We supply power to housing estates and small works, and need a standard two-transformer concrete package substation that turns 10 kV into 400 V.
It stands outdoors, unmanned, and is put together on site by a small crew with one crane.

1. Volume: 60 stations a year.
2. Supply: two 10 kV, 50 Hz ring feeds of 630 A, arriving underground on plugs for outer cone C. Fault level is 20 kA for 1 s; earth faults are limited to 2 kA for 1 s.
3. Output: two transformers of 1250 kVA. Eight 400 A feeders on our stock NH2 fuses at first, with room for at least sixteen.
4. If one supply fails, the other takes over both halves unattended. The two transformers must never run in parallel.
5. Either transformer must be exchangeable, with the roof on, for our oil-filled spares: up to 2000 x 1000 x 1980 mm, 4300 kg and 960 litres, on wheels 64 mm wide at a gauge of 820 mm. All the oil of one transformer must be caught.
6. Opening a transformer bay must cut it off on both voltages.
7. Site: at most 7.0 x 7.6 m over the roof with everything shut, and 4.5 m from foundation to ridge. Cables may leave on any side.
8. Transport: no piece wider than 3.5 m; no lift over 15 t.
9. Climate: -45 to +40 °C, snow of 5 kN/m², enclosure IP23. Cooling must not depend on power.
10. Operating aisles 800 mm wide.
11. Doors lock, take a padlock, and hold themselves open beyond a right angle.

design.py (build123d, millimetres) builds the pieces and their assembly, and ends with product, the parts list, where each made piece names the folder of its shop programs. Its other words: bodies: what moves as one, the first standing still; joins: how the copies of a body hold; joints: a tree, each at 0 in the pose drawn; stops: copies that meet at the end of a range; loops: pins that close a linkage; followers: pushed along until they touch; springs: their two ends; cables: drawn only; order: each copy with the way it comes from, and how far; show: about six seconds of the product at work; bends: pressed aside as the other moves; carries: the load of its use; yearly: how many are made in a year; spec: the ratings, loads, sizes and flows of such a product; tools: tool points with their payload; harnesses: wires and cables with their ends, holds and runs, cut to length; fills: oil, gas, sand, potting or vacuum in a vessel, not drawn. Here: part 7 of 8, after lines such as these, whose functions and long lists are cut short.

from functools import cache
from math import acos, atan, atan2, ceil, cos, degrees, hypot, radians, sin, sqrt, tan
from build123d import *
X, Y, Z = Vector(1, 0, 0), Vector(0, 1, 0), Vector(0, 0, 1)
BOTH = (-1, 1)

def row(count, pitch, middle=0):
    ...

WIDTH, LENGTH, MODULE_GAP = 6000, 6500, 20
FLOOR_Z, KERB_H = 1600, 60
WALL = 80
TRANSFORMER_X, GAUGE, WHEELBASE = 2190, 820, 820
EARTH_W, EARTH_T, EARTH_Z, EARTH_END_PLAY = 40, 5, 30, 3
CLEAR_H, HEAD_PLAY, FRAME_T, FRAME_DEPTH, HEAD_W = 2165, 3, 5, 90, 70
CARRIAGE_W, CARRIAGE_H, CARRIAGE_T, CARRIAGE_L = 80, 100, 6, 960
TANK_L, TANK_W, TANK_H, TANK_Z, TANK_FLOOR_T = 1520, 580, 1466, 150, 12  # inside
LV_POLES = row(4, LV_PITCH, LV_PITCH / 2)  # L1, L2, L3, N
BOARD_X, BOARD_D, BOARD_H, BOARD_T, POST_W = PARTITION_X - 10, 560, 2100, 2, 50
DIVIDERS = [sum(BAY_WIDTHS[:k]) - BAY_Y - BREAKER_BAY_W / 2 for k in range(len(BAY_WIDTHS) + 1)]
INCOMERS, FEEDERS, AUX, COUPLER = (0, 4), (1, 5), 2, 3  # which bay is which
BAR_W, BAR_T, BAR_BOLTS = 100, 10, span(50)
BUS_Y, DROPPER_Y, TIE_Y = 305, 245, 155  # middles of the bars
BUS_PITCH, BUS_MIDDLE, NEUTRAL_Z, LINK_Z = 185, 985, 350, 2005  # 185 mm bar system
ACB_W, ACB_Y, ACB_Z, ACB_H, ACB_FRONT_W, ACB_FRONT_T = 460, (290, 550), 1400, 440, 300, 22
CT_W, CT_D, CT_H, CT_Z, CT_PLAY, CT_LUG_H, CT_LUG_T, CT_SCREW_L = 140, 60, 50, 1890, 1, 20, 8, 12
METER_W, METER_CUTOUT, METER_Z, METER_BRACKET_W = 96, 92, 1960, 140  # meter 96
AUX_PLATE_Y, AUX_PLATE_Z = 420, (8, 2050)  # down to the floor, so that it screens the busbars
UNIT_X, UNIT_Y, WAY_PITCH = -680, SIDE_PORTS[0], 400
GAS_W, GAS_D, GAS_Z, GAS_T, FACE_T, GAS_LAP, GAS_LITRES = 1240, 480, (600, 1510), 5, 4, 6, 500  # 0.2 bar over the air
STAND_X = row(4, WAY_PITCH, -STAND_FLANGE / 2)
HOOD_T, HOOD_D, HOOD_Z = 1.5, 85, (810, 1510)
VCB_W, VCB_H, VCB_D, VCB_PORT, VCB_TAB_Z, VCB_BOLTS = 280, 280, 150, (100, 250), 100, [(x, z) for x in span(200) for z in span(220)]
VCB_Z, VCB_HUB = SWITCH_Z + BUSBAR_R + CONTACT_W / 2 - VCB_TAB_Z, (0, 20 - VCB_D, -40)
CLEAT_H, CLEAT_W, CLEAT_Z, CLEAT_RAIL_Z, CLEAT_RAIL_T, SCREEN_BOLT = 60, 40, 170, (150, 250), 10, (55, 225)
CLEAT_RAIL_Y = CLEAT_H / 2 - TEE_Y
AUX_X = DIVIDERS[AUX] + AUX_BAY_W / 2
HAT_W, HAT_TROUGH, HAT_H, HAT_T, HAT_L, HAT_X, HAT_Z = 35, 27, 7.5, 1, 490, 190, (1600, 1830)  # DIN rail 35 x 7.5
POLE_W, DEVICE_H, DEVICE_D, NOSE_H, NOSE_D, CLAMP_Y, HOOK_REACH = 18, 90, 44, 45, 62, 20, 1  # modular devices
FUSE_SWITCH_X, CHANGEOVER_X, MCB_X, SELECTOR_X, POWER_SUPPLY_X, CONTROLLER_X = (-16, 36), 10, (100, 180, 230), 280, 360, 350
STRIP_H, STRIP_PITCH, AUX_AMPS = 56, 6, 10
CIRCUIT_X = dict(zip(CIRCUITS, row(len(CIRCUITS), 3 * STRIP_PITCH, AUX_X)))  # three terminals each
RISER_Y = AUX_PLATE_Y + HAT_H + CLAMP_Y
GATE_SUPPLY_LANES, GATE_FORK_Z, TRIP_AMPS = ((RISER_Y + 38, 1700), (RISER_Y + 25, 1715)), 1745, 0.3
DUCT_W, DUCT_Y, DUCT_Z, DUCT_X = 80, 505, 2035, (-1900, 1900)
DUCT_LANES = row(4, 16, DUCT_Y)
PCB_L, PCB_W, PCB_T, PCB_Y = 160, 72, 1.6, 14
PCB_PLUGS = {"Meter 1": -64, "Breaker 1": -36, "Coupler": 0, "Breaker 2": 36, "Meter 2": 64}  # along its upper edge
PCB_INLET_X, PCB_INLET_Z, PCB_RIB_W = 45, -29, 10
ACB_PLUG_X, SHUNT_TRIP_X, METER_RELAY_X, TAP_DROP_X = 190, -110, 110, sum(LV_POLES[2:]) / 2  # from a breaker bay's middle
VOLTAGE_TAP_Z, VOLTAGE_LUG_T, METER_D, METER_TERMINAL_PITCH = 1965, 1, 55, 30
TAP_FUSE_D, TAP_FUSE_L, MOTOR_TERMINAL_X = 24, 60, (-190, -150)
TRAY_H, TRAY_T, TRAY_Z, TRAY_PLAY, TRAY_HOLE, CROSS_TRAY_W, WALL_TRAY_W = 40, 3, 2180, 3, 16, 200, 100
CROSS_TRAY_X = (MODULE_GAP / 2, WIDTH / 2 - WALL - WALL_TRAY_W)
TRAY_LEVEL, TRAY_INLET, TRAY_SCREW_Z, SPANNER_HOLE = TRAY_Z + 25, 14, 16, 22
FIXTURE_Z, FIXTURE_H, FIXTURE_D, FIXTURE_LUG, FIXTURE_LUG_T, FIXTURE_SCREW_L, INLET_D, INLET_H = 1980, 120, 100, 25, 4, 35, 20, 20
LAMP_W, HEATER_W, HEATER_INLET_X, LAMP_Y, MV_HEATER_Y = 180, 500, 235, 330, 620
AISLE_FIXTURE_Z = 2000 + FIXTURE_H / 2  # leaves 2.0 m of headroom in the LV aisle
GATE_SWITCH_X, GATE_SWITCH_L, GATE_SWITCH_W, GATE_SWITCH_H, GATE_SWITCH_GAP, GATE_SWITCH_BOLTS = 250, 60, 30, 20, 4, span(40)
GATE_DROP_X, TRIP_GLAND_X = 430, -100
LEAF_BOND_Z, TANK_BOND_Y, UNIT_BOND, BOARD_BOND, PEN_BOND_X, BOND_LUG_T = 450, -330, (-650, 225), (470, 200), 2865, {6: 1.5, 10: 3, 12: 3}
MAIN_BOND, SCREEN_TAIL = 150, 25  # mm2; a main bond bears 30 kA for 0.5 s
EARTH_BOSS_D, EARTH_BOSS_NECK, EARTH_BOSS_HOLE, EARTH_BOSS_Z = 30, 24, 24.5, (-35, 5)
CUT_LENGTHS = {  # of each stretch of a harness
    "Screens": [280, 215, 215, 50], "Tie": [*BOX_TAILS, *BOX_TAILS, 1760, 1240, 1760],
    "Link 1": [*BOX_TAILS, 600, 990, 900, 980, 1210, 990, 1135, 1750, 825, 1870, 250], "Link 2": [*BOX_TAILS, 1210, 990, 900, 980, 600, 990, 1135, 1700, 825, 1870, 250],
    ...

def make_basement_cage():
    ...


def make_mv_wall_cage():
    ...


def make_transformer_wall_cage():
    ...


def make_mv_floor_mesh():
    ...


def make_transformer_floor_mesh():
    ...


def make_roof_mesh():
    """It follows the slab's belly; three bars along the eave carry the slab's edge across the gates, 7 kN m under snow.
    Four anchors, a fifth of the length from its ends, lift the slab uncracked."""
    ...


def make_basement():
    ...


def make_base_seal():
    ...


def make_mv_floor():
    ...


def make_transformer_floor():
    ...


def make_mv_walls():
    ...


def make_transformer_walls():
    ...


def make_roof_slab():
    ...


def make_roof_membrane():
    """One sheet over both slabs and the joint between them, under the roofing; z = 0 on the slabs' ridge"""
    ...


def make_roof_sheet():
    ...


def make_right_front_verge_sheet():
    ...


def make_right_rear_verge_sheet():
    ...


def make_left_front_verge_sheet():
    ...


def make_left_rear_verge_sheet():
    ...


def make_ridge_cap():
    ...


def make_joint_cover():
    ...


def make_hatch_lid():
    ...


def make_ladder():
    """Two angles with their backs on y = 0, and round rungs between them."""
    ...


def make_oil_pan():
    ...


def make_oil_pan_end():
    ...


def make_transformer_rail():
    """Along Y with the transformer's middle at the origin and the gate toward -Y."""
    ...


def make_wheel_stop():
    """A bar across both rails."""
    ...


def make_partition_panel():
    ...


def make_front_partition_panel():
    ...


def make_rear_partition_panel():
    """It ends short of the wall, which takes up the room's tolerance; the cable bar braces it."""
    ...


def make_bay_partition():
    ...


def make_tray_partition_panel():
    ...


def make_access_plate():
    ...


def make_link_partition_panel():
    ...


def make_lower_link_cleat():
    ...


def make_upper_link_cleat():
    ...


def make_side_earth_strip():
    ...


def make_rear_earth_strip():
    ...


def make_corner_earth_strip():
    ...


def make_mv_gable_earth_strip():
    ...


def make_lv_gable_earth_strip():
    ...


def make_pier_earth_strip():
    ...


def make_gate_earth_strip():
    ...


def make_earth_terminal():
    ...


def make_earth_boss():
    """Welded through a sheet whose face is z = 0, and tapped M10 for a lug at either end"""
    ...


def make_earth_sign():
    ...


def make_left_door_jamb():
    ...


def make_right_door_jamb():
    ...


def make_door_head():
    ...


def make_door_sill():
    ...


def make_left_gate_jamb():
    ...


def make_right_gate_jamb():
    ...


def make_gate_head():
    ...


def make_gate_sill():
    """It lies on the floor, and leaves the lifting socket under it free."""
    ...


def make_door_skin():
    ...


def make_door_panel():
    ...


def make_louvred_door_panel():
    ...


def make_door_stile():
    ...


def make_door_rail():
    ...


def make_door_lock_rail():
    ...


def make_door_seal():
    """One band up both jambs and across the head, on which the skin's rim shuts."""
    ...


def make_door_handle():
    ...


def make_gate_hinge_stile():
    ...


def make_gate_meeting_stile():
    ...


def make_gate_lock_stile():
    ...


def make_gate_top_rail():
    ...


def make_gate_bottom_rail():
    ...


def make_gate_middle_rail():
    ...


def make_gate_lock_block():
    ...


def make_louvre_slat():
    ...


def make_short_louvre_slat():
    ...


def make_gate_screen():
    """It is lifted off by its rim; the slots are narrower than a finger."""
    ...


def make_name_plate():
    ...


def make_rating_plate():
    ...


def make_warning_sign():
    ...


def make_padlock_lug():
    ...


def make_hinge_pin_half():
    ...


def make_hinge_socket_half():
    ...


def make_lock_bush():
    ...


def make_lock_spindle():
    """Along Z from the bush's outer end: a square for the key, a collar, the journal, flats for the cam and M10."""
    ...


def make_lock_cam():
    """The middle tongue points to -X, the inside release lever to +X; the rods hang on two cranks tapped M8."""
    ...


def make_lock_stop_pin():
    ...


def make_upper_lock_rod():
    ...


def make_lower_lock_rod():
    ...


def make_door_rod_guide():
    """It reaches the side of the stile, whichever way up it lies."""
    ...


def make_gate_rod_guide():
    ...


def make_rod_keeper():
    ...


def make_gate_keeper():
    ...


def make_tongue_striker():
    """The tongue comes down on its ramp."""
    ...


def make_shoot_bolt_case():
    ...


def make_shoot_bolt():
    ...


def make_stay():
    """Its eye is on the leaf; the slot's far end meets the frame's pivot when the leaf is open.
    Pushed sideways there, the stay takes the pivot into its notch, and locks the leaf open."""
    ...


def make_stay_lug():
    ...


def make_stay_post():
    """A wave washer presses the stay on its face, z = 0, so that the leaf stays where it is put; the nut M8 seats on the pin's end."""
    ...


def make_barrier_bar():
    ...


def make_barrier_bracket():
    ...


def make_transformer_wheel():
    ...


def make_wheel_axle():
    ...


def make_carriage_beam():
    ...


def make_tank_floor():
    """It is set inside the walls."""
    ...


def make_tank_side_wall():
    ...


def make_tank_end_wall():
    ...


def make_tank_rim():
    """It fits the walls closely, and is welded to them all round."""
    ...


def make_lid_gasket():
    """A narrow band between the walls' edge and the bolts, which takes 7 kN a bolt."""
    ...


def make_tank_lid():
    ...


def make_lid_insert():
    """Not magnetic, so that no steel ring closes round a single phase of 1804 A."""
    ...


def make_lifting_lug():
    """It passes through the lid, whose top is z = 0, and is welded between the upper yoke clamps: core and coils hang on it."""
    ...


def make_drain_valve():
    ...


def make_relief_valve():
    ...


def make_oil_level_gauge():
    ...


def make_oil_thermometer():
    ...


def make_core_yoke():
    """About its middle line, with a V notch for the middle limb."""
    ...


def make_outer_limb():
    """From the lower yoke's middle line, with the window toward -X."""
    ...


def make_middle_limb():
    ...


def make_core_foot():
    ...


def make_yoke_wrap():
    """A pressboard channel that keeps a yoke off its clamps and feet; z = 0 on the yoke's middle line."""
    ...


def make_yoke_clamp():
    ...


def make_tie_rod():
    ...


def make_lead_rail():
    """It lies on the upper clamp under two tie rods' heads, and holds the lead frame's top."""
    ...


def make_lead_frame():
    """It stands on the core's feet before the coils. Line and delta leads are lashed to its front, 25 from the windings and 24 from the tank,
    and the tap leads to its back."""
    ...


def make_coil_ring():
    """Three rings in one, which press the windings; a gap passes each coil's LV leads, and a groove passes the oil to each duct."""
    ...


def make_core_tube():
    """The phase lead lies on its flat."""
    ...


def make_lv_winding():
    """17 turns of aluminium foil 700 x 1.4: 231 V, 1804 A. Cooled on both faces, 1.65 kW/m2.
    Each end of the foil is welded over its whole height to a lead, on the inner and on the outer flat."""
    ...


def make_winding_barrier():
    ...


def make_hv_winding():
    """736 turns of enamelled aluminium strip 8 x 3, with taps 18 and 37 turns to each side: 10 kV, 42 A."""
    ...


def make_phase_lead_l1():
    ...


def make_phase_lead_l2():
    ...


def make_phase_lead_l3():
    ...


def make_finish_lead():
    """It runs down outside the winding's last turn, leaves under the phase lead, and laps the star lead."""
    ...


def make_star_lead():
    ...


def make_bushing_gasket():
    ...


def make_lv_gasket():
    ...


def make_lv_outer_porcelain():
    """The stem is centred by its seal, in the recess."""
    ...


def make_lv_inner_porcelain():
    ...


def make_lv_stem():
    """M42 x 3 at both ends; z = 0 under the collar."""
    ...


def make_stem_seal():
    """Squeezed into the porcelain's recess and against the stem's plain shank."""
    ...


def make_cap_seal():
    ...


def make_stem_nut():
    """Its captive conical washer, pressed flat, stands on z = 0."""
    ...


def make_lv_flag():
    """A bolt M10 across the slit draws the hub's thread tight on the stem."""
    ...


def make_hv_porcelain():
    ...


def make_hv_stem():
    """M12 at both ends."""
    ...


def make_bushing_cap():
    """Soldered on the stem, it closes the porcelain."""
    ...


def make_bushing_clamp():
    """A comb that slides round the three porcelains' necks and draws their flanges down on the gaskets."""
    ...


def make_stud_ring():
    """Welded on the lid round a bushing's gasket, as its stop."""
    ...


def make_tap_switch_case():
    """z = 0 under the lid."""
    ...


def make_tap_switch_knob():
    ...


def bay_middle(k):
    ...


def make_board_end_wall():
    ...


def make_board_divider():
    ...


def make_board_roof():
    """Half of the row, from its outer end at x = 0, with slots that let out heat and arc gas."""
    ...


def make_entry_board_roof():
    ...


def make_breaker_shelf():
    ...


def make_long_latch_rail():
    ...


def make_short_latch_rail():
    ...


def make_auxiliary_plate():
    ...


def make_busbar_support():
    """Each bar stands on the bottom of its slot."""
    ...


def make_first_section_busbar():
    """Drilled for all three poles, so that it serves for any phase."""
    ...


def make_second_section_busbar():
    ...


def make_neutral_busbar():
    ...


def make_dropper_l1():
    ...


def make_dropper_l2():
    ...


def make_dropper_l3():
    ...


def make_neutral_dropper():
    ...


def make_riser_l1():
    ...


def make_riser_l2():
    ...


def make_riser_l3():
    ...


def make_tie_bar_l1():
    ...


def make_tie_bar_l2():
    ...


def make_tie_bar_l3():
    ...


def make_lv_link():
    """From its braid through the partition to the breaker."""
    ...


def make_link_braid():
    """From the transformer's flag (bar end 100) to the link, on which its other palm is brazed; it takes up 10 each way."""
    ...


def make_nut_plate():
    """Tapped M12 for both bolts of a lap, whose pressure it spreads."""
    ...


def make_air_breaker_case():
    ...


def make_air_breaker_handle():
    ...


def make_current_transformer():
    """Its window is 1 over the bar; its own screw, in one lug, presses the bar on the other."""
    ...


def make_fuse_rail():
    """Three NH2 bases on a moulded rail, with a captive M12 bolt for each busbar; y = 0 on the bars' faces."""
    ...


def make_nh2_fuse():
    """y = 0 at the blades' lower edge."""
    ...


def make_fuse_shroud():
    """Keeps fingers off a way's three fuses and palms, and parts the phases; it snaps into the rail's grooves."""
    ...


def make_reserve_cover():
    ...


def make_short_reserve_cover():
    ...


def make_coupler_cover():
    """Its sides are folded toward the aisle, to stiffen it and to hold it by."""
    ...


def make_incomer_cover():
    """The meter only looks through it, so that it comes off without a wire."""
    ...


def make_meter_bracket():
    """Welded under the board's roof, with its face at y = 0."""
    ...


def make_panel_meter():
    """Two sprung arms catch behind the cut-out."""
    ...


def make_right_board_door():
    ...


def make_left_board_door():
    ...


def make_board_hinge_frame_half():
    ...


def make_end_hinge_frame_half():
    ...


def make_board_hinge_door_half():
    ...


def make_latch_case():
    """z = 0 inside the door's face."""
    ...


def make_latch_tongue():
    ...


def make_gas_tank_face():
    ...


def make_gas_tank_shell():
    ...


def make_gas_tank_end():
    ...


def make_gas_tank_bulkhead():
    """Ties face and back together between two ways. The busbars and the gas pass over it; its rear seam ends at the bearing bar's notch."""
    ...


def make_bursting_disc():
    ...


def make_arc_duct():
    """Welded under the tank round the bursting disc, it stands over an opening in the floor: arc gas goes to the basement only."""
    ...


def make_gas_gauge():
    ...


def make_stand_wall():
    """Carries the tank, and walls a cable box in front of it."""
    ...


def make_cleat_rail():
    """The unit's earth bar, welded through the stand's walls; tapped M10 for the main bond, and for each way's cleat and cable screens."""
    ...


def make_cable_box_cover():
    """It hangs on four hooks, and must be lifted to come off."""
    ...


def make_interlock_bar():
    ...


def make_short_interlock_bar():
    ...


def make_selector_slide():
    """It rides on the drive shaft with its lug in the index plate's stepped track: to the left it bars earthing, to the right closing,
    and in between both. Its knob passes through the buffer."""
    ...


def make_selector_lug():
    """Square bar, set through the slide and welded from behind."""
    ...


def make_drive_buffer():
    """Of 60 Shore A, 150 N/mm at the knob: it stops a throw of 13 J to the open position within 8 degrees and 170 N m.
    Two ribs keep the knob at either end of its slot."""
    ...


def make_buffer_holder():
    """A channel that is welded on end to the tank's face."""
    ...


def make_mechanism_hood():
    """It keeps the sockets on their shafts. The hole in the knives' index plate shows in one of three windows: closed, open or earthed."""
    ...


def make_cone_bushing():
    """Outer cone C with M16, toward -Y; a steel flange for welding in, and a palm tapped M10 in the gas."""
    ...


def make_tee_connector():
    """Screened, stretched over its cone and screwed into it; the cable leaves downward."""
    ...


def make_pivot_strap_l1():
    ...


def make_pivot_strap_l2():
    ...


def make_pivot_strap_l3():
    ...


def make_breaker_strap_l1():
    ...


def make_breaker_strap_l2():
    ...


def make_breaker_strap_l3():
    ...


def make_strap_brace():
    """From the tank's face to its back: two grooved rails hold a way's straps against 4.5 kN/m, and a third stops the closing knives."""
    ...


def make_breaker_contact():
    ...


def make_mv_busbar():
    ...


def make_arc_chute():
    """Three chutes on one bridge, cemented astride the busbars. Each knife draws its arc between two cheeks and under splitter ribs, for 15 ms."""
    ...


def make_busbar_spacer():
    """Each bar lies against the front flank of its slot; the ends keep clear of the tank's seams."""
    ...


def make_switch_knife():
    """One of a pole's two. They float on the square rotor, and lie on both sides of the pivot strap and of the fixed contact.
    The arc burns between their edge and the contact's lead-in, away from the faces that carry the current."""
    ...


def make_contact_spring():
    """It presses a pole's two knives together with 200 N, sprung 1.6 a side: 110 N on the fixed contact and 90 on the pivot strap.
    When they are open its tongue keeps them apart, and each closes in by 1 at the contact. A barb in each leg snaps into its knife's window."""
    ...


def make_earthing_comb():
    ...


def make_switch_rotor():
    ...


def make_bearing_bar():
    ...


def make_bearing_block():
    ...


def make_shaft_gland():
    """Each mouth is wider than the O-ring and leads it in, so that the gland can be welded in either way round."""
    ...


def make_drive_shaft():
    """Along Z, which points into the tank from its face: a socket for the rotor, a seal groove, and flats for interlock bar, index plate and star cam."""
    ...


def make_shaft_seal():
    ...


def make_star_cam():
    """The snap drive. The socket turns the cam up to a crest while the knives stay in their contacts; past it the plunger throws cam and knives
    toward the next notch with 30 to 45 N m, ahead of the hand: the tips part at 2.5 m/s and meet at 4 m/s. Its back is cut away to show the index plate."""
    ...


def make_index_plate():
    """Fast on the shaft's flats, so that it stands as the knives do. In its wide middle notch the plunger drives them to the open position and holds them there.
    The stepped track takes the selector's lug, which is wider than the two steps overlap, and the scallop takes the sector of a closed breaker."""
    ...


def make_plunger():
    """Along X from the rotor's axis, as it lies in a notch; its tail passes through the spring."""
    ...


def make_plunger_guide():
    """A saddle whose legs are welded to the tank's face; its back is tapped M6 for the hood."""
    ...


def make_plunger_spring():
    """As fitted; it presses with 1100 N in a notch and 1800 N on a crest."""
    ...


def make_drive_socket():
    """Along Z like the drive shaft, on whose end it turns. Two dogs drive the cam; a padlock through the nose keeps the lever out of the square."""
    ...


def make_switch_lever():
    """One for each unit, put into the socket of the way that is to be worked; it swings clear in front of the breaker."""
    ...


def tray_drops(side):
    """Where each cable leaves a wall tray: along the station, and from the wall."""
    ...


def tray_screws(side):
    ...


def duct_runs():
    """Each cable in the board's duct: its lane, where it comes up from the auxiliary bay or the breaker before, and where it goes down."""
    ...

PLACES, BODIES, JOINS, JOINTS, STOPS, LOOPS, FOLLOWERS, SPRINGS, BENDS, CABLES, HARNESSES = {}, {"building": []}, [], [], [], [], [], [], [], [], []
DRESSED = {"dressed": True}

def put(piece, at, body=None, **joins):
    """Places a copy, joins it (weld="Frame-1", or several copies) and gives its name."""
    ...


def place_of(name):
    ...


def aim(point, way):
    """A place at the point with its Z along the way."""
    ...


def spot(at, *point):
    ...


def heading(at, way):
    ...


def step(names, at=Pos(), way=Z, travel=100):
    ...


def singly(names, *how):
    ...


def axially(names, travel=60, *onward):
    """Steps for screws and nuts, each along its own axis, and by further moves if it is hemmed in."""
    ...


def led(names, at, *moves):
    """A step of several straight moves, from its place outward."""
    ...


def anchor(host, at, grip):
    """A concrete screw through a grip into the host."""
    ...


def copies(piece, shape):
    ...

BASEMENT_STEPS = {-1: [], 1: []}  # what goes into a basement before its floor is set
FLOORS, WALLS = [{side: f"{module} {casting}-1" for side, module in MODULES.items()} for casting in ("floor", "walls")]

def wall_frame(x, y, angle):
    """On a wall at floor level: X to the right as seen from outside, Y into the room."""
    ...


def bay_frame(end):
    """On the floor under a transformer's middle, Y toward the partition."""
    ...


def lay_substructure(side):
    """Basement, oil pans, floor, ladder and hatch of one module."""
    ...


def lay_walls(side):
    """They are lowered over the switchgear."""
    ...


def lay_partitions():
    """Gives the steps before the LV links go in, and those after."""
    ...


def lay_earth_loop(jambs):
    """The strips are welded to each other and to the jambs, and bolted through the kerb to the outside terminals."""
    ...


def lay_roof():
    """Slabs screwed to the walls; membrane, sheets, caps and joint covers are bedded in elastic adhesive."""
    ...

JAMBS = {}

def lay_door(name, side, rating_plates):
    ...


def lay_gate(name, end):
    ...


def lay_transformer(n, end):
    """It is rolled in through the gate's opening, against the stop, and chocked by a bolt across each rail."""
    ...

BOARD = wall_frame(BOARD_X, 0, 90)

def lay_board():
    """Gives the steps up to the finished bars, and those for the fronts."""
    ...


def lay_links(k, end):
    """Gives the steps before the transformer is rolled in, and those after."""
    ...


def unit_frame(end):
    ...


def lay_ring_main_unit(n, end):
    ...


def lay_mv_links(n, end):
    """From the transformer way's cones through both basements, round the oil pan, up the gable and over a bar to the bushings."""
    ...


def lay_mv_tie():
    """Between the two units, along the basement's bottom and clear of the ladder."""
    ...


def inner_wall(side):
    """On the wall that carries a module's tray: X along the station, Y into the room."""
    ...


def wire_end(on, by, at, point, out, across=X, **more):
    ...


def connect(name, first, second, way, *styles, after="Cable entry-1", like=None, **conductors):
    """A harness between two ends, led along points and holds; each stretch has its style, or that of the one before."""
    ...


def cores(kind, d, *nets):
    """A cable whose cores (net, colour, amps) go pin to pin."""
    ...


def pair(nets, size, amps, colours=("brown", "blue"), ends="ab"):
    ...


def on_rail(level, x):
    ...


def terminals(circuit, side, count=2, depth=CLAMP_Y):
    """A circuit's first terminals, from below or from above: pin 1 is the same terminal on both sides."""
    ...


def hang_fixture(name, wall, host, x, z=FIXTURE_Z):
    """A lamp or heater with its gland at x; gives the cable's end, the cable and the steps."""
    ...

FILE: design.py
def lay_services():
    """Trays, and the ten cables that rise from the terminal strip to lamps, heaters, gate switches and the MV breakers' relays."""
    cross = put("Cross tray", Pos(0, 0, FLOOR_Z + TRAY_Z), glue=WALLS[1])  # bedded in fire-stop mortar
    entry = put("Cable entry", BOARD * Pos(AUX_X, RISER_Y, BOARD_H), snap="Entry board roof-1")
    fixtures, steps = [], [step(entry), led(cross, Pos(), X * -(CROSS_TRAY_X[1] + WALL + MODULE_GAP), Z * 300)]

    def circuit(name, end, cable, points, *onward):
        x, start = CIRCUIT_X[name], terminals(name, 1, len(cable[0]["cores"]))
        connect(name, start, end, [spot(BOARD, x, RISER_Y, TRAY_LEVEL), *points], {**DRESSED, "in": cross}, *onward, after="Grommet-2", cables=cable)

    aisle = wall_frame(MODULE_GAP / 2 + WALL, 0, -90)
    for name in ("Aisle lamp", "Aisle heater"):
        end, cable, hanging = hang_fixture(name, aisle, WALLS[1], -CIRCUIT_X[name], AISLE_FIXTURE_Z)
        circuit(name, end, cable, [spot(aisle, -CIRCUIT_X[name], FIXTURE_D / 2, TRAY_LEVEL)])
        fixtures += hanging
    for side, kind in zip(BOTH, ("MV tray", "Gate tray")):
        wall = inner_wall(side)
        screws = [anchor(WALLS[side], wall * aim((x, 0, TRAY_Z + TRAY_SCREW_Z), Y), TRAY_T) for x in tray_screws(side)]
        steps += [step(put(kind, Pos(wall.position + Z * TRAY_Z), glue=[cross] if side > 0 else []), wall, Z, 300), *axially(screws, WALL_TRAY_W + 60)]
        for name, (x, y) in tray_drops(side).items():
            points = [spot(wall, u, y, TRAY_LEVEL) for u in (CIRCUIT_X[name], x)]
            if name.startswith(("Trip", "Gate")):
                clip = spot(wall, CIRCUIT_X[name], side * 500, TRAY_Z + TRAY_T + 3)
                points[:0] = [{"by": "tape", "on": cross, "at": clip, "along": [side, 0, 0]}, spot(wall, CIRCUIT_X[name], side * 300, TRAY_LEVEL)]
            if name.startswith("Trip"):
                n = int(name[-1])
                at, cable = unit_frame(BOTH[n - 1]), cores("2x0.75 cable", 5.5, (f"TRIP {n}", "brown", 0.1), ("GND", "blue", 0.1))
                end = wire_end(f"Vacuum breaker case-{n}", "lead", at, (TRIP_GLAND_X, -HOOD_D / 2, VCB_Z + VCB_H / 2), Z)
                points += [{"at": spot(wall, x, y, TRAY_Z - 20), "along": [0, 0, -1]}, spot(wall, x, y, HOOD_Z[1] + 90), spot(at, TRIP_GLAND_X, -HOOD_D / 2, HOOD_Z[1] + 90),
                           {"at": spot(at, TRIP_GLAND_X, -HOOD_D / 2, HOOD_Z[1] + 15), "along": [0, 0, -1]}]
            elif name.startswith("Gate"):
                n = int(name[-1])
                at, cable = place_of(f"Gate switch-{n}"), cores("2x0.5 cable", 4.5, ("+24V", "brown", TRIP_AMPS), (f"TRIP {n}", "blue", TRIP_AMPS))
                end = wire_end(f"Gate switch-{n}", "lead", at, (GATE_SWITCH_L / 2, GATE_SWITCH_W / 2, -GATE_SWITCH_H / 2), X, Y)
                points += [spot(wall, x, y, CLEAR_H - GATE_SWITCH_H / 2), spot(at, 1.5 * GATE_SWITCH_L, GATE_SWITCH_W / 2, -GATE_SWITCH_H / 2)]
            else:
                end, cable, hanging = hang_fixture(name, wall, WALLS[side], x)
                fixtures += hanging
            circuit(name, end, cable, points, {**DRESSED, "in": f"{kind}-1"}, {**DRESSED, "cover": "conduit 10"}, DRESSED)
    return fixtures + steps


def lay_auxiliary_bay():
    """Each section feeds a fuse switch; the relay takes the one that is live to the breakers for light, heat and control."""
    rails = [put("Hat rail", BOARD * Pos(HAT_X, AUX_PLATE_Y, z), weld="Auxiliary plate-1") for z in HAT_Z]  # spot-welded
    layout = [*[("Fuse switch", 1, x) for x in FUSE_SWITCH_X], ("Terminal strip", 1, AUX_X), ("Board carrier", 1, CONTROLLER_X),
              ("Changeover relay", 0, CHANGEOVER_X), *[("Miniature breaker", 0, x) for x in MCB_X], ("Transfer selector", 0, SELECTOR_X), ("Power supply", 0, POWER_SUPPLY_X)]
    devices = [put(kind, on_rail(level, x), snap=rails[level]) for kind, level, x in layout]
    controller = put("Transfer controller", on_rail(1, CONTROLLER_X) * Plane((0, PCB_Y, 0), x_dir=-X, z_dir=Y).location, snap="Board carrier-1")
    wire_auxiliary_plate()
    return singly([rails, devices, controller], BOARD, Y, 200)


def wire_auxiliary_plate():
    def clamp(device, side, x=0, reach=DEVICE_H / 2, pitch=POLE_W):
        return wire_end(device, "ferrule", place_of(device), (x, CLAMP_Y, side * reach), side * Z, pitch=pitch)

    def dressed(name, first, second, points, *wires):
        connect(name, first, second, [spot(BOARD, *point) for point in points], DRESSED, after="Transfer controller-1", wires=pair(*wires))

    for n, x in enumerate(FUSE_SWITCH_X, 1):
        dressed(f"Fused supply {n}", clamp(f"Fuse switch-{n}", -1), clamp("Changeover relay-1", 1, x - CHANGEOVER_X), [], (f"L FUSED {n}", f"N FUSED {n}"), 2.5, AUX_AMPS)
    xs, under, over = (CHANGEOVER_X, *MCB_X), HAT_Z[0] - DEVICE_H - 10, HAT_Z[0] + DEVICE_H + 10
    ends = dict(zip("abcd", [clamp(device, -1) for device in ("Changeover relay-1", *[f"Miniature breaker-{k}" for k in (1, 2, 3)])]))
    links = ("ab", "bc", "cd")
    runs = [{"via": [link[0], CUT_LENGTHS["Breaker feed"][k], *[spot(BOARD, x, RISER_Y, under) for x in (xs[k] + 10, xs[k + 1] - 10)], link[1]], **DRESSED}
            for k, link in enumerate(links)]
    HARNESSES.append({"name": "Breaker feed", "after": "Transfer controller-1", "ends": ends, "runs": runs, "wires": [w for link in links for w in pair(("L AUX", "N AUX"), 2.5, AUX_AMPS, ends=link)]})
    dressed("Light feed", clamp("Miniature breaker-1", 1), terminals("MV lamp", -1), [], ("L LIGHT", "N LIGHT"), 1.5, 0.4)
    dressed("Heat feed", clamp("Miniature breaker-2", 1), terminals("MV heater", -1), [], ("L HEAT", "N HEAT"), 1.5, 8.8)
    inlet, outlets = -35, (30, 10)
    dressed("Control feed", clamp("Miniature breaker-3", 1), clamp("Power supply-1", 1, inlet, pitch=STRIP_PITCH), [(x, RISER_Y, over) for x in (MCB_X[2], POWER_SUPPLY_X + inlet)],
            ("L CONTROL", "N CONTROL"), 1.5, 0.5)
    for n, (outlet, (y, z)) in enumerate(zip(outlets, GATE_SUPPLY_LANES), 1):  # supply, gate switch and trip inputs in series
        name, circuits = f"Gate supply {n}", {"s": f"Gate switch {n}", "t": f"Trip {n}"}
        fork, (trunk, *tails) = sum(CIRCUIT_X[circuit] for circuit in circuits.values()) / 2 - STRIP_PITCH / 2, CUT_LENGTHS[name]
        HARNESSES.append({"name": name, "after": "Transfer controller-1",
                          "ends": {"a": clamp("Power supply-1", 1, outlet, pitch=STRIP_PITCH), **{key: terminals(circuit, -1) for key, circuit in circuits.items()}},
                          "holds": {"y": {"at": spot(BOARD, fork, y, GATE_FORK_Z), "along": [0, 0, 1]}},
                          "runs": [{"via": ["a", trunk, *[spot(BOARD, x, y, z) for x in (POWER_SUPPLY_X + outlet, fork)], "y"], **DRESSED},
                                   *[{"via": ["y", length, key], **DRESSED} for key, length in zip(circuits, tails)]],
                          "wires": [[net, start, end, f"0.75 mm2 flex {colour}", TRIP_AMPS]
                                    for net, start, end, colour in (("+24V", "a.1", "s.1", "red"), (f"TRIP {n}", "s.2", "t.1", "white"), ("GND", "t.2", "a.2", "black"))]})
    dressed("Controller supply", {"board": "Transfer controller-1", "ref": "J1", "out": [0, 0, -1]}, clamp("Transfer selector-1", 1),
            [(x, RISER_Y - 10, over + 20) for x in (CONTROLLER_X + PCB_INLET_X, SELECTOR_X)], ("+24V", "GND"), 0.75, 1.3, ("red", "black"))
    dressed("Selector feed", clamp("Power supply-1", -1, pitch=STRIP_PITCH), clamp("Transfer selector-1", -1), [(x, RISER_Y, under) for x in (POWER_SUPPLY_X, SELECTOR_X)],
            ("+24V", "GND"), 0.75, 1.3, ("red", "black"))


def wire_transfer():
    """Supplies, metering and the breakers' coils, through the duct; gives the steps of the voltage taps' screws."""
    runs, bolts, in_duct = duct_runs(), [], {**DRESSED, "in": "Wiring duct-1"}

    def through_duct(name):
        lane, up, down = runs[name]
        return [spot(BOARD, x, lane, DUCT_Z + z) for x, z in ((up, -40), (up, 25), (down, 25), (down, -30))]

    def control(name, end, cable):
        connect(name, {"board": "Transfer controller-1", "ref": f"J{2 + list(PCB_PLUGS).index(name)}", "keyed": "coding keys", "fitted_in_place": True}, end, through_duct(name), in_duct, cables=cable)

    for n, (name, k) in enumerate(zip(("Breaker 1", "Breaker 2", "Coupler"), (*INCOMERS, COUPLER)), 1):
        plug = wire_end(f"Air breaker case-{n}", "pluggable 5.08 4", BOARD, (runs[name][2], runs[name][0], ACB_Z + ACB_H), Z)
        control(name, plug, cores("4x0.75 cable", 6.5, ("+24VF", "brown", 0.4), (f"CLOSE{n}", "black", 0.2), (f"OPEN{n}", "grey", 0.2), (f"CLOSED{n}", "blue", 0.01)))
    source = wire_end("Miniature breaker-3", "ferrule", place_of("Miniature breaker-3"), (0, CLAMP_Y + 12, DEVICE_H / 2), Z, pitch=POLE_W)
    for n, breaker in enumerate((1, 3, 2), 1):
        name = f"Motor {n}"
        lane, up, down = runs[name]
        start, end = [wire_end(f"Air breaker case-{k}", "ferrule", BOARD, (x, lane, ACB_Z + ACB_H), Z, pitch=8) for k, x in ((2 * n - 3, up), (breaker, down))]
        rise = [spot(BOARD, up, lane, sum(HAT_Z) / 2 + 50)] * (n == 1)
        connect(name, source if n == 1 else start, end, rise + through_duct(name), in_duct, cables=cores("2x1.5 cable", 7, ("L CONTROL", "brown", 0.9), ("N CONTROL", "blue", 0.9)))
    for n, k in enumerate(INCOMERS, 1):
        bay, meter = BOARD * Pos(bay_middle(k), 0), f"Panel meter-{n}"
        lane, _, down = runs[f"Intertrip {n}"]
        shunt = wire_end(f"Air breaker case-{n}", "ferrule", BOARD, (down, lane, ACB_Z + ACB_H), Z, pitch=8)
        connect(f"Intertrip {n}", terminals(f"Trip {n}", 1, depth=CLAMP_Y + 10), shunt, through_duct(f"Intertrip {n}"), in_duct,
                cables=cores("2x0.75 cable", 5.5, (f"TRIP {n}", "brown", 0.2), ("GND", "blue", 0.2)))
        contact = wire_end(meter, "ferrule", place_of(meter), (METER_CUTOUT / 2 - 0.2, 10 - METER_D, -25), X, Z, pitch=5)
        control(f"Meter {n}", contact, cores("2x0.75 cable", 5.5, ("+24VF", "brown", 0.01), (f"LIVE{n}", "blue", 0.01)))
        for phase, (x, u) in enumerate(zip(LV_POLES, row(3, METER_TERMINAL_PITCH)), 1):
            transformer = wire_end(f"Current transformer-{3 * n - 3 + phase}", "ferrule", bay, (x, DROPPER_Y + CT_D / 2, CT_Z), Y, pitch=8)
            nets = [(f"{net} {n} L{phase}", colour, amps) for net, colour, amps in (("S1", "brown", 5), ("S2", "blue", 5), ("U", "black", 0.01))]
            connect(f"Metering {n} L{phase}", transformer, wire_end(meter, "ferrule", place_of(meter), (u, -METER_D, -25), -Y, pitch=8), [], like=f"Metering L{phase}", cables=cores("3x2.5 cable", 8.5, *nets))
        ends, name = {"a": wire_end(f"Fuse switch-{n}", "ferrule", place_of(f"Fuse switch-{n}"), (0, CLAMP_Y, DEVICE_H / 2), Z, pitch=POLE_W)}, f"Supply {n}"
        phase, neutral = [bay * aim((x, DROPPER_Y + BAR_T / 2, VOLTAGE_TAP_Z), Y) for x in LV_POLES[2:]]
        bolts += [put("Tap fuse", phase), put("Bolt M6x12", neutral * Pos(0, 0, VOLTAGE_LUG_T))]
        ends["l"] = wire_end(bolts[-2], "ferrule", bay, (LV_POLES[2] + TAP_FUSE_D / 2, DROPPER_Y + TAP_FUSE_L / 2, VOLTAGE_TAP_Z), X, Z, after="Cable entry-1")
        ends["n"] = ring_lug(bolts[-1], 6, neutral, heading(bay, -X), after="Cable entry-1")
        branches = [{"via": ["y", length, key], **DRESSED, "cover": "sleeve"} for key, length in zip("ln", CUT_LENGTHS[name][1:])]
        HARNESSES.append({"name": name, "after": "Transfer controller-1", "ends": ends, "holds": {"y": {"at": spot(bay, TAP_DROP_X, DROPPER_Y + 80, VOLTAGE_TAP_Z), "along": heading(bay, -Y)}},
                          "runs": [{"via": ["a", CUT_LENGTHS[name][0], *through_duct(name)[:-1], spot(bay, TAP_DROP_X, DUCT_LANES[0], VOLTAGE_TAP_Z), "y"], **in_duct}, *branches],
                          "wires": [[f"L3 {n}", "a.1", "l.1", "4 mm2 flex brown", AUX_AMPS], [f"N {n}", "a.2", "n.1", "4 mm2 flex blue", AUX_AMPS]]})
    return axially(bolts, BOARD_D)


def earth_bond(name, like, size, first, second, points, *styles, after=None):
    connect(f"{name} bond", first, second, points, *styles, after=after or first["on"], like=f"{like} bond", wires=[["PE", "a.1", "b.1", f"{size} mm2 flex green-yellow", 0]])


def ring_lug(on, d, seat, out, **more):
    """A ring lug on a seat, under a bolt's head or a nut."""
    return {"on": on, "by": f"ring M{d}", "at": spot(seat, 0, 0, 0), "out": list(out), "row": heading(seat, Z), **more}


def strip_weld(strip_name, wall, x, bead=0):
    """An exothermic weld on an earth strip; wall is the frame of the wall's outer face."""
    return wire_end(strip_name, "weld", wall, (x, WALL + EARTH_T + bead, EARTH_Z), (Y + Z).normalized())


def bond_leaf(leaf, at, x, back, strip_name):
    """Gives the step of the bolt in the hinge stile."""
    seat, hand = at * aim((x, back, LEAF_BOND_Z), Y), 1 if x > 0 else -1
    bolt = put("Bolt M6x12", seat * Pos(0, 0, BOND_LUG_T[6]), leaf)
    earth_bond(leaf, "Leaf", 16, ring_lug(bolt, 6, seat, -Z), strip_weld(strip_name, at, x + hand * 70), [spot(at, x - hand * 40, 2 * WALL, LEAF_BOND_Z / 2)], after="@gate 2 set")
    return axially([bolt])


def lay_earth_bonds():
    """Tanks, ring main units, the LV board and its neutral bar go to the earth strips."""
    steps = []

    def bolted(seat, out, travel, way_out):
        bolt = put("Bolt M10x20", seat * Pos(0, 0, BOND_LUG_T[10]))
        steps.extend(axially([bolt], travel, way_out))
        return ring_lug(bolt, 10, seat, out, mm2=MAIN_BOND)  # compression lug DIN 46235

    def boss_end(end):
        return place_of("Earth boss-1") * aim((0, 0, EARTH_BOSS_Z[end > 0]), end * Z)

    for n, end in enumerate(BOTH, 1):
        at = bay_frame(end)
        seat = at * aim((-end * (GAUGE + CARRIAGE_W) / 2, TANK_BOND_Y, TANK_Z - TANK_FLOOR_T - CARRIAGE_H / 2), -end * X)
        weld = strip_weld("Pier earth strip-1", wall_frame(WIDTH / 2, 0, 90), end * LAMP_Y)
        way = [spot(at, -end * 650, TANK_BOND_Y + end * 170, 50), spot(at, -end * 1150, TANK_BOND_Y - 150, 50)]
        earth_bond(f"Tank {n}", f"Tank {n}", MAIN_BOND, bolted(seat, heading(at, end * Y), 100, X * 900), weld, way)
        weld = strip_weld("Side earth strip-2", wall_frame(-MODULE_GAP / 2, 0, 90), end * UNIT_Y - STAND_X[0] + 200)
        seat = unit_frame(end) * aim((UNIT_BOND[0], CLEAT_RAIL_Y + CLEAT_RAIL_T, UNIT_BOND[1]), Y)
        earth_bond(f"Ring main unit {n}", "Ring main unit", MAIN_BOND, bolted(seat, -Z, 40, Z * BOARD_H), weld, [spot(unit_frame(end), UNIT_BOND[0] - 60, GAS_D / 4, 40)])
    weld = strip_weld("Rear earth strip-2", wall_frame(0, LENGTH / 2, 180), BOARD_BOND[0] + 400 - BOARD_X, 4)
    beside = [spot(BOARD, DIVIDERS[-1] + POST_W + x, BOARD_BOND[0] + y, z) for x, y, z in ((13, 100, BOARD_BOND[1]), (15, 400, EARTH_Z + 100), (15, 400, EARTH_Z + 31))]
    earth_bond("LV board", "LV board", MAIN_BOND, bolted(boss_end(1), heading(BOARD, Y), 30, X * -400), weld, beside, DRESSED)
    bar = BOARD * aim((PEN_BOND_X, BUS_Y + BAR_T / 2, NEUTRAL_Z), Y)
    bolt = put("Bar bolt", bar * Pos(0, 0, BOND_LUG_T[12]))
    earth_bond("Neutral", "Neutral", MAIN_BOND, ring_lug(bolt, 12, bar, -Z, mm2=MAIN_BOND), bolted(boss_end(-1), -Z, 100, X * -400), [spot(BOARD, PEN_BOND_X + 90, BUS_Y + 80, 70)])
    return steps + axially([bolt], BOARD_D)


def lay_station():
    steps = lay_substructure(-1) + lay_substructure(1)
    walls = lay_walls(-1) + lay_walls(1)
    doors = lay_door("MV door", -1, 1) + lay_door("LV door", 1, 2) + lay_gate("gate 1", -1) + lay_gate("gate 2", 1)
    board, fronts = lay_board()
    partitions, cleats = lay_partitions()
    for n, end in enumerate(BOTH, 1):
        unit, covers = lay_ring_main_unit(n, end)
        steps += unit
        fronts += covers
    steps += board + walls + lay_earth_loop(JAMBS) + partitions
    for n, (bay, end) in enumerate(zip(INCOMERS, BOTH), 1):
        links, flag_bolts = lay_links(bay, end)
        steps += links + lay_transformer(n, end) + flag_bolts
    steps += cleats + lay_earth_bonds() + wire_transfer() + lay_services()
    steps += lay_mv_tie() + lay_mv_links(1, -1) + lay_mv_links(2, 1)
    return sum(BASEMENT_STEPS.values(), []) + steps + doors + fronts + lay_roof()


ORDER = lay_station()

if __name__ == "__main__":
    assembly = Compound(children=[
        *copies("Basement", make_basement()),  # Basement
        *copies("Basement cage", make_basement_cage()),  # Basement cage
        *copies("MV floor mesh", make_mv_floor_mesh()),  # MV floor mesh
        *copies("Transformer floor mesh", make_transformer_floor_mesh()),  # Transformer floor mesh
        *copies("MV wall cage", make_mv_wall_cage()),  # MV wall cage
        *copies("Transformer wall cage", make_transformer_wall_cage()),  # Transformer wall cage
        *copies("Roof mesh", make_roof_mesh()),  # Roof mesh
        *copies("Base seal", make_base_seal()),  # Base seal
        *copies("MV floor", make_mv_floor()),  # MV floor
        *copies("Transformer floor", make_transformer_floor()),  # Transformer floor
        *copies("MV walls", make_mv_walls()),  # MV walls
        *copies("Transformer walls", make_transformer_walls()),  # Transformer walls
        *copies("Roof slab", make_roof_slab()),  # Roof slab
        *copies("Roof membrane", make_roof_membrane()),  # Roof membrane
        *copies("Roof sheet", make_roof_sheet()),  # Roof sheet
        *copies("Right front verge sheet", make_right_front_verge_sheet()),  # Right front verge sheet
        *copies("Right rear verge sheet", make_right_rear_verge_sheet()),  # Right rear verge sheet
        *copies("Left front verge sheet", make_left_front_verge_sheet()),  # Left front verge sheet
        *copies("Left rear verge sheet", make_left_rear_verge_sheet()),  # Left rear verge sheet
        *copies("Ridge cap", make_ridge_cap()),  # Ridge cap
        *copies("Joint cover", make_joint_cover()),  # Joint cover
        *copies("Hatch lid", make_hatch_lid()),  # Hatch lid
        *copies("Ladder", make_ladder()),  # Ladder
        *copies("Oil pan", make_oil_pan()),  # Oil pan
        *copies("Oil pan end", make_oil_pan_end()),  # Oil pan end
        *copies("Transformer rail", make_transformer_rail()),  # Transformer rail
        *copies("Wheel stop", make_wheel_stop()),  # Wheel stop
        *copies("Partition panel", make_partition_panel()),  # Partition panel
        *copies("Front partition panel", make_front_partition_panel()),  # Front partition panel
        *copies("Rear partition panel", make_rear_partition_panel()),  # Rear partition panel
        *copies("Bay partition", make_bay_partition()),  # Bay partition
        *copies("Tray partition panel", make_tray_partition_panel()),  # Tray partition panel
        *copies("Access plate", make_access_plate()),  # Access plate
        *copies("Link partition panel", make_link_partition_panel()),  # Link partition panel
        *copies("Lower link cleat", make_lower_link_cleat()),  # Lower link cleat
        *copies("Upper link cleat", make_upper_link_cleat()),  # Upper link cleat
        *copies("Side earth strip", make_side_earth_strip()),  # Side earth strip
        *copies("Rear earth strip", make_rear_earth_strip()),  # Rear earth strip
        *copies("Corner earth strip", make_corner_earth_strip()),  # Corner earth strip
        *copies("MV gable earth strip", make_mv_gable_earth_strip()),  # MV gable earth strip
        *copies("LV gable earth strip", make_lv_gable_earth_strip()),  # LV gable earth strip
        *copies("Pier earth strip", make_pier_earth_strip()),  # Pier earth strip
        *copies("Gate earth strip", make_gate_earth_strip()),  # Gate earth strip
        *copies("Earth terminal", make_earth_terminal()),  # Earth terminal
        *copies("Earth boss", make_earth_boss()),  # Earth boss
        *copies("Earth sign", make_earth_sign()),  # Earth sign
        *copies("Left door jamb", make_left_door_jamb()),  # Left door jamb
        *copies("Right door jamb", make_right_door_jamb()),  # Right door jamb
        *copies("Door head", make_door_head()),  # Door head
        *copies("Door sill", make_door_sill()),  # Door sill
        *copies("Left gate jamb", make_left_gate_jamb()),  # Left gate jamb
        *copies("Right gate jamb", make_right_gate_jamb()),  # Right gate jamb
        *copies("Gate head", make_gate_head()),  # Gate head
        *copies("Gate sill", make_gate_sill()),  # Gate sill
        *copies("Door skin", make_door_skin()),  # Door skin
        *copies("Door panel", make_door_panel()),  # Door panel
        *copies("Louvred door panel", make_louvred_door_panel()),  # Louvred door panel
        *copies("Door stile", make_door_stile()),  # Door stile
        *copies("Door rail", make_door_rail()),  # Door rail
        *copies("Door lock rail", make_door_lock_rail()),  # Door lock rail
        *copies("Door seal", make_door_seal()),  # Door seal
        *copies("Door handle", make_door_handle()),  # Door handle
        *copies("Gate hinge stile", make_gate_hinge_stile()),  # Gate hinge stile
        *copies("Gate meeting stile", make_gate_meeting_stile()),  # Gate meeting stile
        *copies("Gate lock stile", make_gate_lock_stile()),  # Gate lock stile
        *copies("Gate top rail", make_gate_top_rail()),  # Gate top rail
        *copies("Gate bottom rail", make_gate_bottom_rail()),  # Gate bottom rail
        *copies("Gate middle rail", make_gate_middle_rail()),  # Gate middle rail
        *copies("Gate lock block", make_gate_lock_block()),  # Gate lock block
        *copies("Louvre slat", make_louvre_slat()),  # Louvre slat
        *copies("Short louvre slat", make_short_louvre_slat()),  # Short louvre slat
        *copies("Gate screen", make_gate_screen()),  # Gate screen
        *copies("Name plate", make_name_plate()),  # Name plate
        *copies("Rating plate", make_rating_plate()),  # Rating plate
        *copies("Warning sign", make_warning_sign()),  # Warning sign
        *copies("Padlock lug", make_padlock_lug()),  # Padlock lug
        *copies("Hinge pin half", make_hinge_pin_half()),  # Hinge pin half
        *copies("Hinge socket half", make_hinge_socket_half()),  # Hinge socket half
        *copies("Lock bush", make_lock_bush()),  # Lock bush
        *copies("Lock spindle", make_lock_spindle()),  # Lock spindle
        *copies("Lock cam", make_lock_cam()),  # Lock cam
        *copies("Lock stop pin", make_lock_stop_pin()),  # Lock stop pin
        *copies("Upper lock rod", make_upper_lock_rod()),  # Upper lock rod
        *copies("Lower lock rod", make_lower_lock_rod()),  # Lower lock rod
        *copies("Door rod guide", make_door_rod_guide()),  # Door rod guide
        *copies("Gate rod guide", make_gate_rod_guide()),  # Gate rod guide
        *copies("Rod keeper", make_rod_keeper()),  # Rod keeper
        *copies("Gate keeper", make_gate_keeper()),  # Gate keeper
        *copies("Tongue striker", make_tongue_striker()),  # Tongue striker
        *copies("Shoot bolt case", make_shoot_bolt_case()),  # Shoot bolt case
        *copies("Shoot bolt", make_shoot_bolt()),  # Shoot bolt

        *copies("Stay", make_stay()),  # Stay
        *copies("Stay lug", make_stay_lug()),  # Stay lug
        *copies("Stay post", make_stay_post()),  # Stay post
        *copies("Barrier bar", make_barrier_bar()),  # Barrier bar
        *copies("Barrier bracket", make_barrier_bracket()),  # Barrier bracket
        *copies("Transformer wheel", make_transformer_wheel()),  # Transformer wheel
        *copies("Wheel axle", make_wheel_axle()),  # Wheel axle
        *copies("Carriage beam", make_carriage_beam()),  # Carriage beam
        *copies("Tank floor", make_tank_floor()),  # Tank floor
        *copies("Tank side wall", make_tank_side_wall()),  # Tank side wall
        *copies("Tank end wall", make_tank_end_wall()),  # Tank end wall
        *copies("Tank rim", make_tank_rim()),  # Tank rim
        *copies("Lid gasket", make_lid_gasket()),  # Lid gasket
        *copies("Tank lid", make_tank_lid()),  # Tank lid
        *copies("Lid insert", make_lid_insert()),  # Lid insert
        *copies("Lifting lug", make_lifting_lug()),  # Lifting lug
        *copies("Drain valve", make_drain_valve()),  # Drain valve
        *copies("Relief valve", make_relief_valve()),  # Relief valve
        *copies("Oil level gauge", make_oil_level_gauge()),  # Oil level gauge
        *copies("Oil thermometer", make_oil_thermometer()),  # Oil thermometer
        *copies("Core yoke", make_core_yoke()),  # Core yoke
        *copies("Outer limb", make_outer_limb()),  # Outer limb
        *copies("Middle limb", make_middle_limb()),  # Middle limb
        *copies("Core foot", make_core_foot()),  # Core foot
        *copies("Yoke wrap", make_yoke_wrap()),  # Yoke wrap
        *copies("Yoke clamp", make_yoke_clamp()),  # Yoke clamp
        *copies("Tie rod", make_tie_rod()),  # Tie rod
        *copies("Lead rail", make_lead_rail()),  # Lead rail
        *copies("Lead frame", make_lead_frame()),  # Lead frame
        *copies("Coil ring", make_coil_ring()),  # Coil ring
        *copies("Core tube", make_core_tube()),  # Core tube
        *copies("LV winding", make_lv_winding()),  # LV winding
        *copies("Winding barrier", make_winding_barrier()),  # Winding barrier
        *copies("HV winding", make_hv_winding()),  # HV winding
        *copies("Phase lead L1", make_phase_lead_l1()),  # Phase lead L1
        *copies("Phase lead L2", make_phase_lead_l2()),  # Phase lead L2
        *copies("Phase lead L3", make_phase_lead_l3()),  # Phase lead L3
        *copies("Finish lead", make_finish_lead()),  # Finish lead
        *copies("Star lead", make_star_lead()),  # Star lead
        *copies("Bushing gasket", make_bushing_gasket()),  # Bushing gasket
        *copies("LV gasket", make_lv_gasket()),  # LV gasket
        *copies("LV outer porcelain", make_lv_outer_porcelain()),  # LV outer porcelain
        *copies("LV inner porcelain", make_lv_inner_porcelain()),  # LV inner porcelain
        *copies("LV stem", make_lv_stem()),  # LV stem
        *copies("Stem seal", make_stem_seal()),  # Stem seal
        *copies("Cap seal", make_cap_seal()),  # Cap seal
        *copies("Stem nut", make_stem_nut()),  # Stem nut
        *copies("LV flag", make_lv_flag()),  # LV flag
        *copies("HV porcelain", make_hv_porcelain()),  # HV porcelain
        *copies("HV stem", make_hv_stem()),  # HV stem
        *copies("Bushing cap", make_bushing_cap()),  # Bushing cap
        *copies("Bushing clamp", make_bushing_clamp()),  # Bushing clamp
        *copies("Stud ring", make_stud_ring()),  # Stud ring
        *copies("Tap switch case", make_tap_switch_case()),  # Tap switch case
        *copies("Tap switch knob", make_tap_switch_knob()),  # Tap switch knob
        *copies("Board end wall", make_board_end_wall()),  # Board end wall
        *copies("Board divider", make_board_divider()),  # Board divider
        *copies("Board roof", make_board_roof()),  # Board roof
        *copies("Entry board roof", make_entry_board_roof()),  # Entry board roof
        *copies("Breaker shelf", make_breaker_shelf()),  # Breaker shelf
        *copies("Long latch rail", make_long_latch_rail()),  # Long latch rail
        *copies("Short latch rail", make_short_latch_rail()),  # Short latch rail
        *copies("Auxiliary plate", make_auxiliary_plate()),  # Auxiliary plate
        *copies("Busbar support", make_busbar_support()),  # Busbar support
        *copies("First section busbar", make_first_section_busbar()),  # First section busbar
        *copies("Second section busbar", make_second_section_busbar()),  # Second section busbar
        *copies("Neutral busbar", make_neutral_busbar()),  # Neutral busbar
        *copies("Dropper L1", make_dropper_l1()),  # Dropper L1
        *copies("Dropper L2", make_dropper_l2()),  # Dropper L2
        *copies("Dropper L3", make_dropper_l3()),  # Dropper L3
        *copies("Neutral dropper", make_neutral_dropper()),  # Neutral dropper
        *copies("Riser L1", make_riser_l1()),  # Riser L1
        *copies("Riser L2", make_riser_l2()),  # Riser L2
        *copies("Riser L3", make_riser_l3()),  # Riser L3
        *copies("Tie bar L1", make_tie_bar_l1()),  # Tie bar L1
        *copies("Tie bar L2", make_tie_bar_l2()),  # Tie bar L2
        *copies("Tie bar L3", make_tie_bar_l3()),  # Tie bar L3
        *copies("LV link", make_lv_link()),  # LV link
        *copies("Link braid", make_link_braid()),  # Link braid
        *copies("Nut plate", make_nut_plate()),  # Nut plate
        *copies("Air breaker case", make_air_breaker_case()),  # Air breaker case
        *copies("Air breaker handle", make_air_breaker_handle()),  # Air breaker handle
        *copies("Current transformer", make_current_transformer()),  # Current transformer
        *copies("Fuse rail", make_fuse_rail()),  # Fuse rail
        *copies("NH2 fuse", make_nh2_fuse()),  # NH2 fuse
        *copies("Fuse shroud", make_fuse_shroud()),  # Fuse shroud
        *copies("Reserve cover", make_reserve_cover()),  # Reserve cover
        *copies("Short reserve cover", make_short_reserve_cover()),  # Short reserve cover
        *copies("Coupler cover", make_coupler_cover()),  # Coupler cover
        *copies("Incomer cover", make_incomer_cover()),  # Incomer cover
        *copies("Meter bracket", make_meter_bracket()),  # Meter bracket
        *copies("Panel meter", make_panel_meter()),  # Panel meter
        *copies("Right board door", make_right_board_door()),  # Right board door
        *copies("Left board door", make_left_board_door()),  # Left board door
        *copies("Board hinge frame half", make_board_hinge_frame_half()),  # Board hinge frame half
        *copies("End hinge frame half", make_end_hinge_frame_half()),  # End hinge frame half
        *copies("Board hinge door half", make_board_hinge_door_half()),  # Board hinge door half
        *copies("Latch case", make_latch_case()),  # Latch case
        *copies("Latch tongue", make_latch_tongue()),  # Latch tongue
        *copies("Gas tank face", make_gas_tank_face()),  # Gas tank face
        *copies("Gas tank shell", make_gas_tank_shell()),  # Gas tank shell
        *copies("Gas tank end", make_gas_tank_end()),  # Gas tank end
        *copies("Gas tank bulkhead", make_gas_tank_bulkhead()),  # Gas tank bulkhead
        *copies("Bursting disc", make_bursting_disc()),  # Bursting disc
        *copies("Arc duct", make_arc_duct()),  # Arc duct
        *copies("Gas gauge", make_gas_gauge()),  # Gas gauge
        *copies("Stand wall", make_stand_wall()),  # Stand wall
        *copies("Cleat rail", make_cleat_rail()),  # Cleat rail
        *copies("Cable box cover", make_cable_box_cover()),  # Cable box cover
        *copies("Interlock bar", make_interlock_bar()),  # Interlock bar
        *copies("Short interlock bar", make_short_interlock_bar()),  # Short interlock bar
        *copies("Selector slide", make_selector_slide()),  # Selector slide
        *copies("Selector lug", make_selector_lug()),  # Selector lug
        *copies("Drive buffer", make_drive_buffer()),  # Drive buffer
        *copies("Buffer holder", make_buffer_holder()),  # Buffer holder
        *copies("Mechanism hood", make_mechanism_hood()),  # Mechanism hood
        *copies("Cone bushing", make_cone_bushing()),  # Cone bushing
        *copies("Tee connector", make_tee_connector()),  # Tee connector
        *copies("Pivot strap L1", make_pivot_strap_l1()),  # Pivot strap L1
        *copies("Pivot strap L2", make_pivot_strap_l2()),  # Pivot strap L2
        *copies("Pivot strap L3", make_pivot_strap_l3()),  # Pivot strap L3
        *copies("Breaker strap L1", make_breaker_strap_l1()),  # Breaker strap L1
        *copies("Breaker strap L2", make_breaker_strap_l2()),  # Breaker strap L2
        *copies("Breaker strap L3", make_breaker_strap_l3()),  # Breaker strap L3
        *copies("Breaker contact", make_breaker_contact()),  # Breaker contact
        *copies("MV busbar", make_mv_busbar()),  # MV busbar
        *copies("Busbar spacer", make_busbar_spacer()),  # Busbar spacer
        *copies("Strap brace", make_strap_brace()),  # Strap brace
        *copies("Arc chute", make_arc_chute()),  # Arc chute
        *copies("Switch knife", make_switch_knife()),  # Switch knife
        *copies("Contact spring", make_contact_spring()),  # Contact spring
        *copies("Earthing comb", make_earthing_comb()),  # Earthing comb
        *copies("Switch rotor", make_switch_rotor()),  # Switch rotor
        *copies("Bearing bar", make_bearing_bar()),  # Bearing bar
        *copies("Bearing block", make_bearing_block()),  # Bearing block
        *copies("Shaft gland", make_shaft_gland()),  # Shaft gland
        *copies("Drive shaft", make_drive_shaft()),  # Drive shaft
        *copies("Shaft seal", make_shaft_seal()),  # Shaft seal
        *copies("Star cam", make_star_cam()),  # Star cam
        *copies("Index plate", make_index_plate()),  # Index plate
        *copies("Drive socket", make_drive_socket()),  # Drive socket
        *copies("Plunger", make_plunger()),  # Plunger
        *copies("Plunger guide", make_plunger_guide()),  # Plunger guide
        *copies("Plunger spring", make_plunger_spring()),  # Plunger spring
        *copies("Switch lever", make_switch_lever()),  # Switch lever
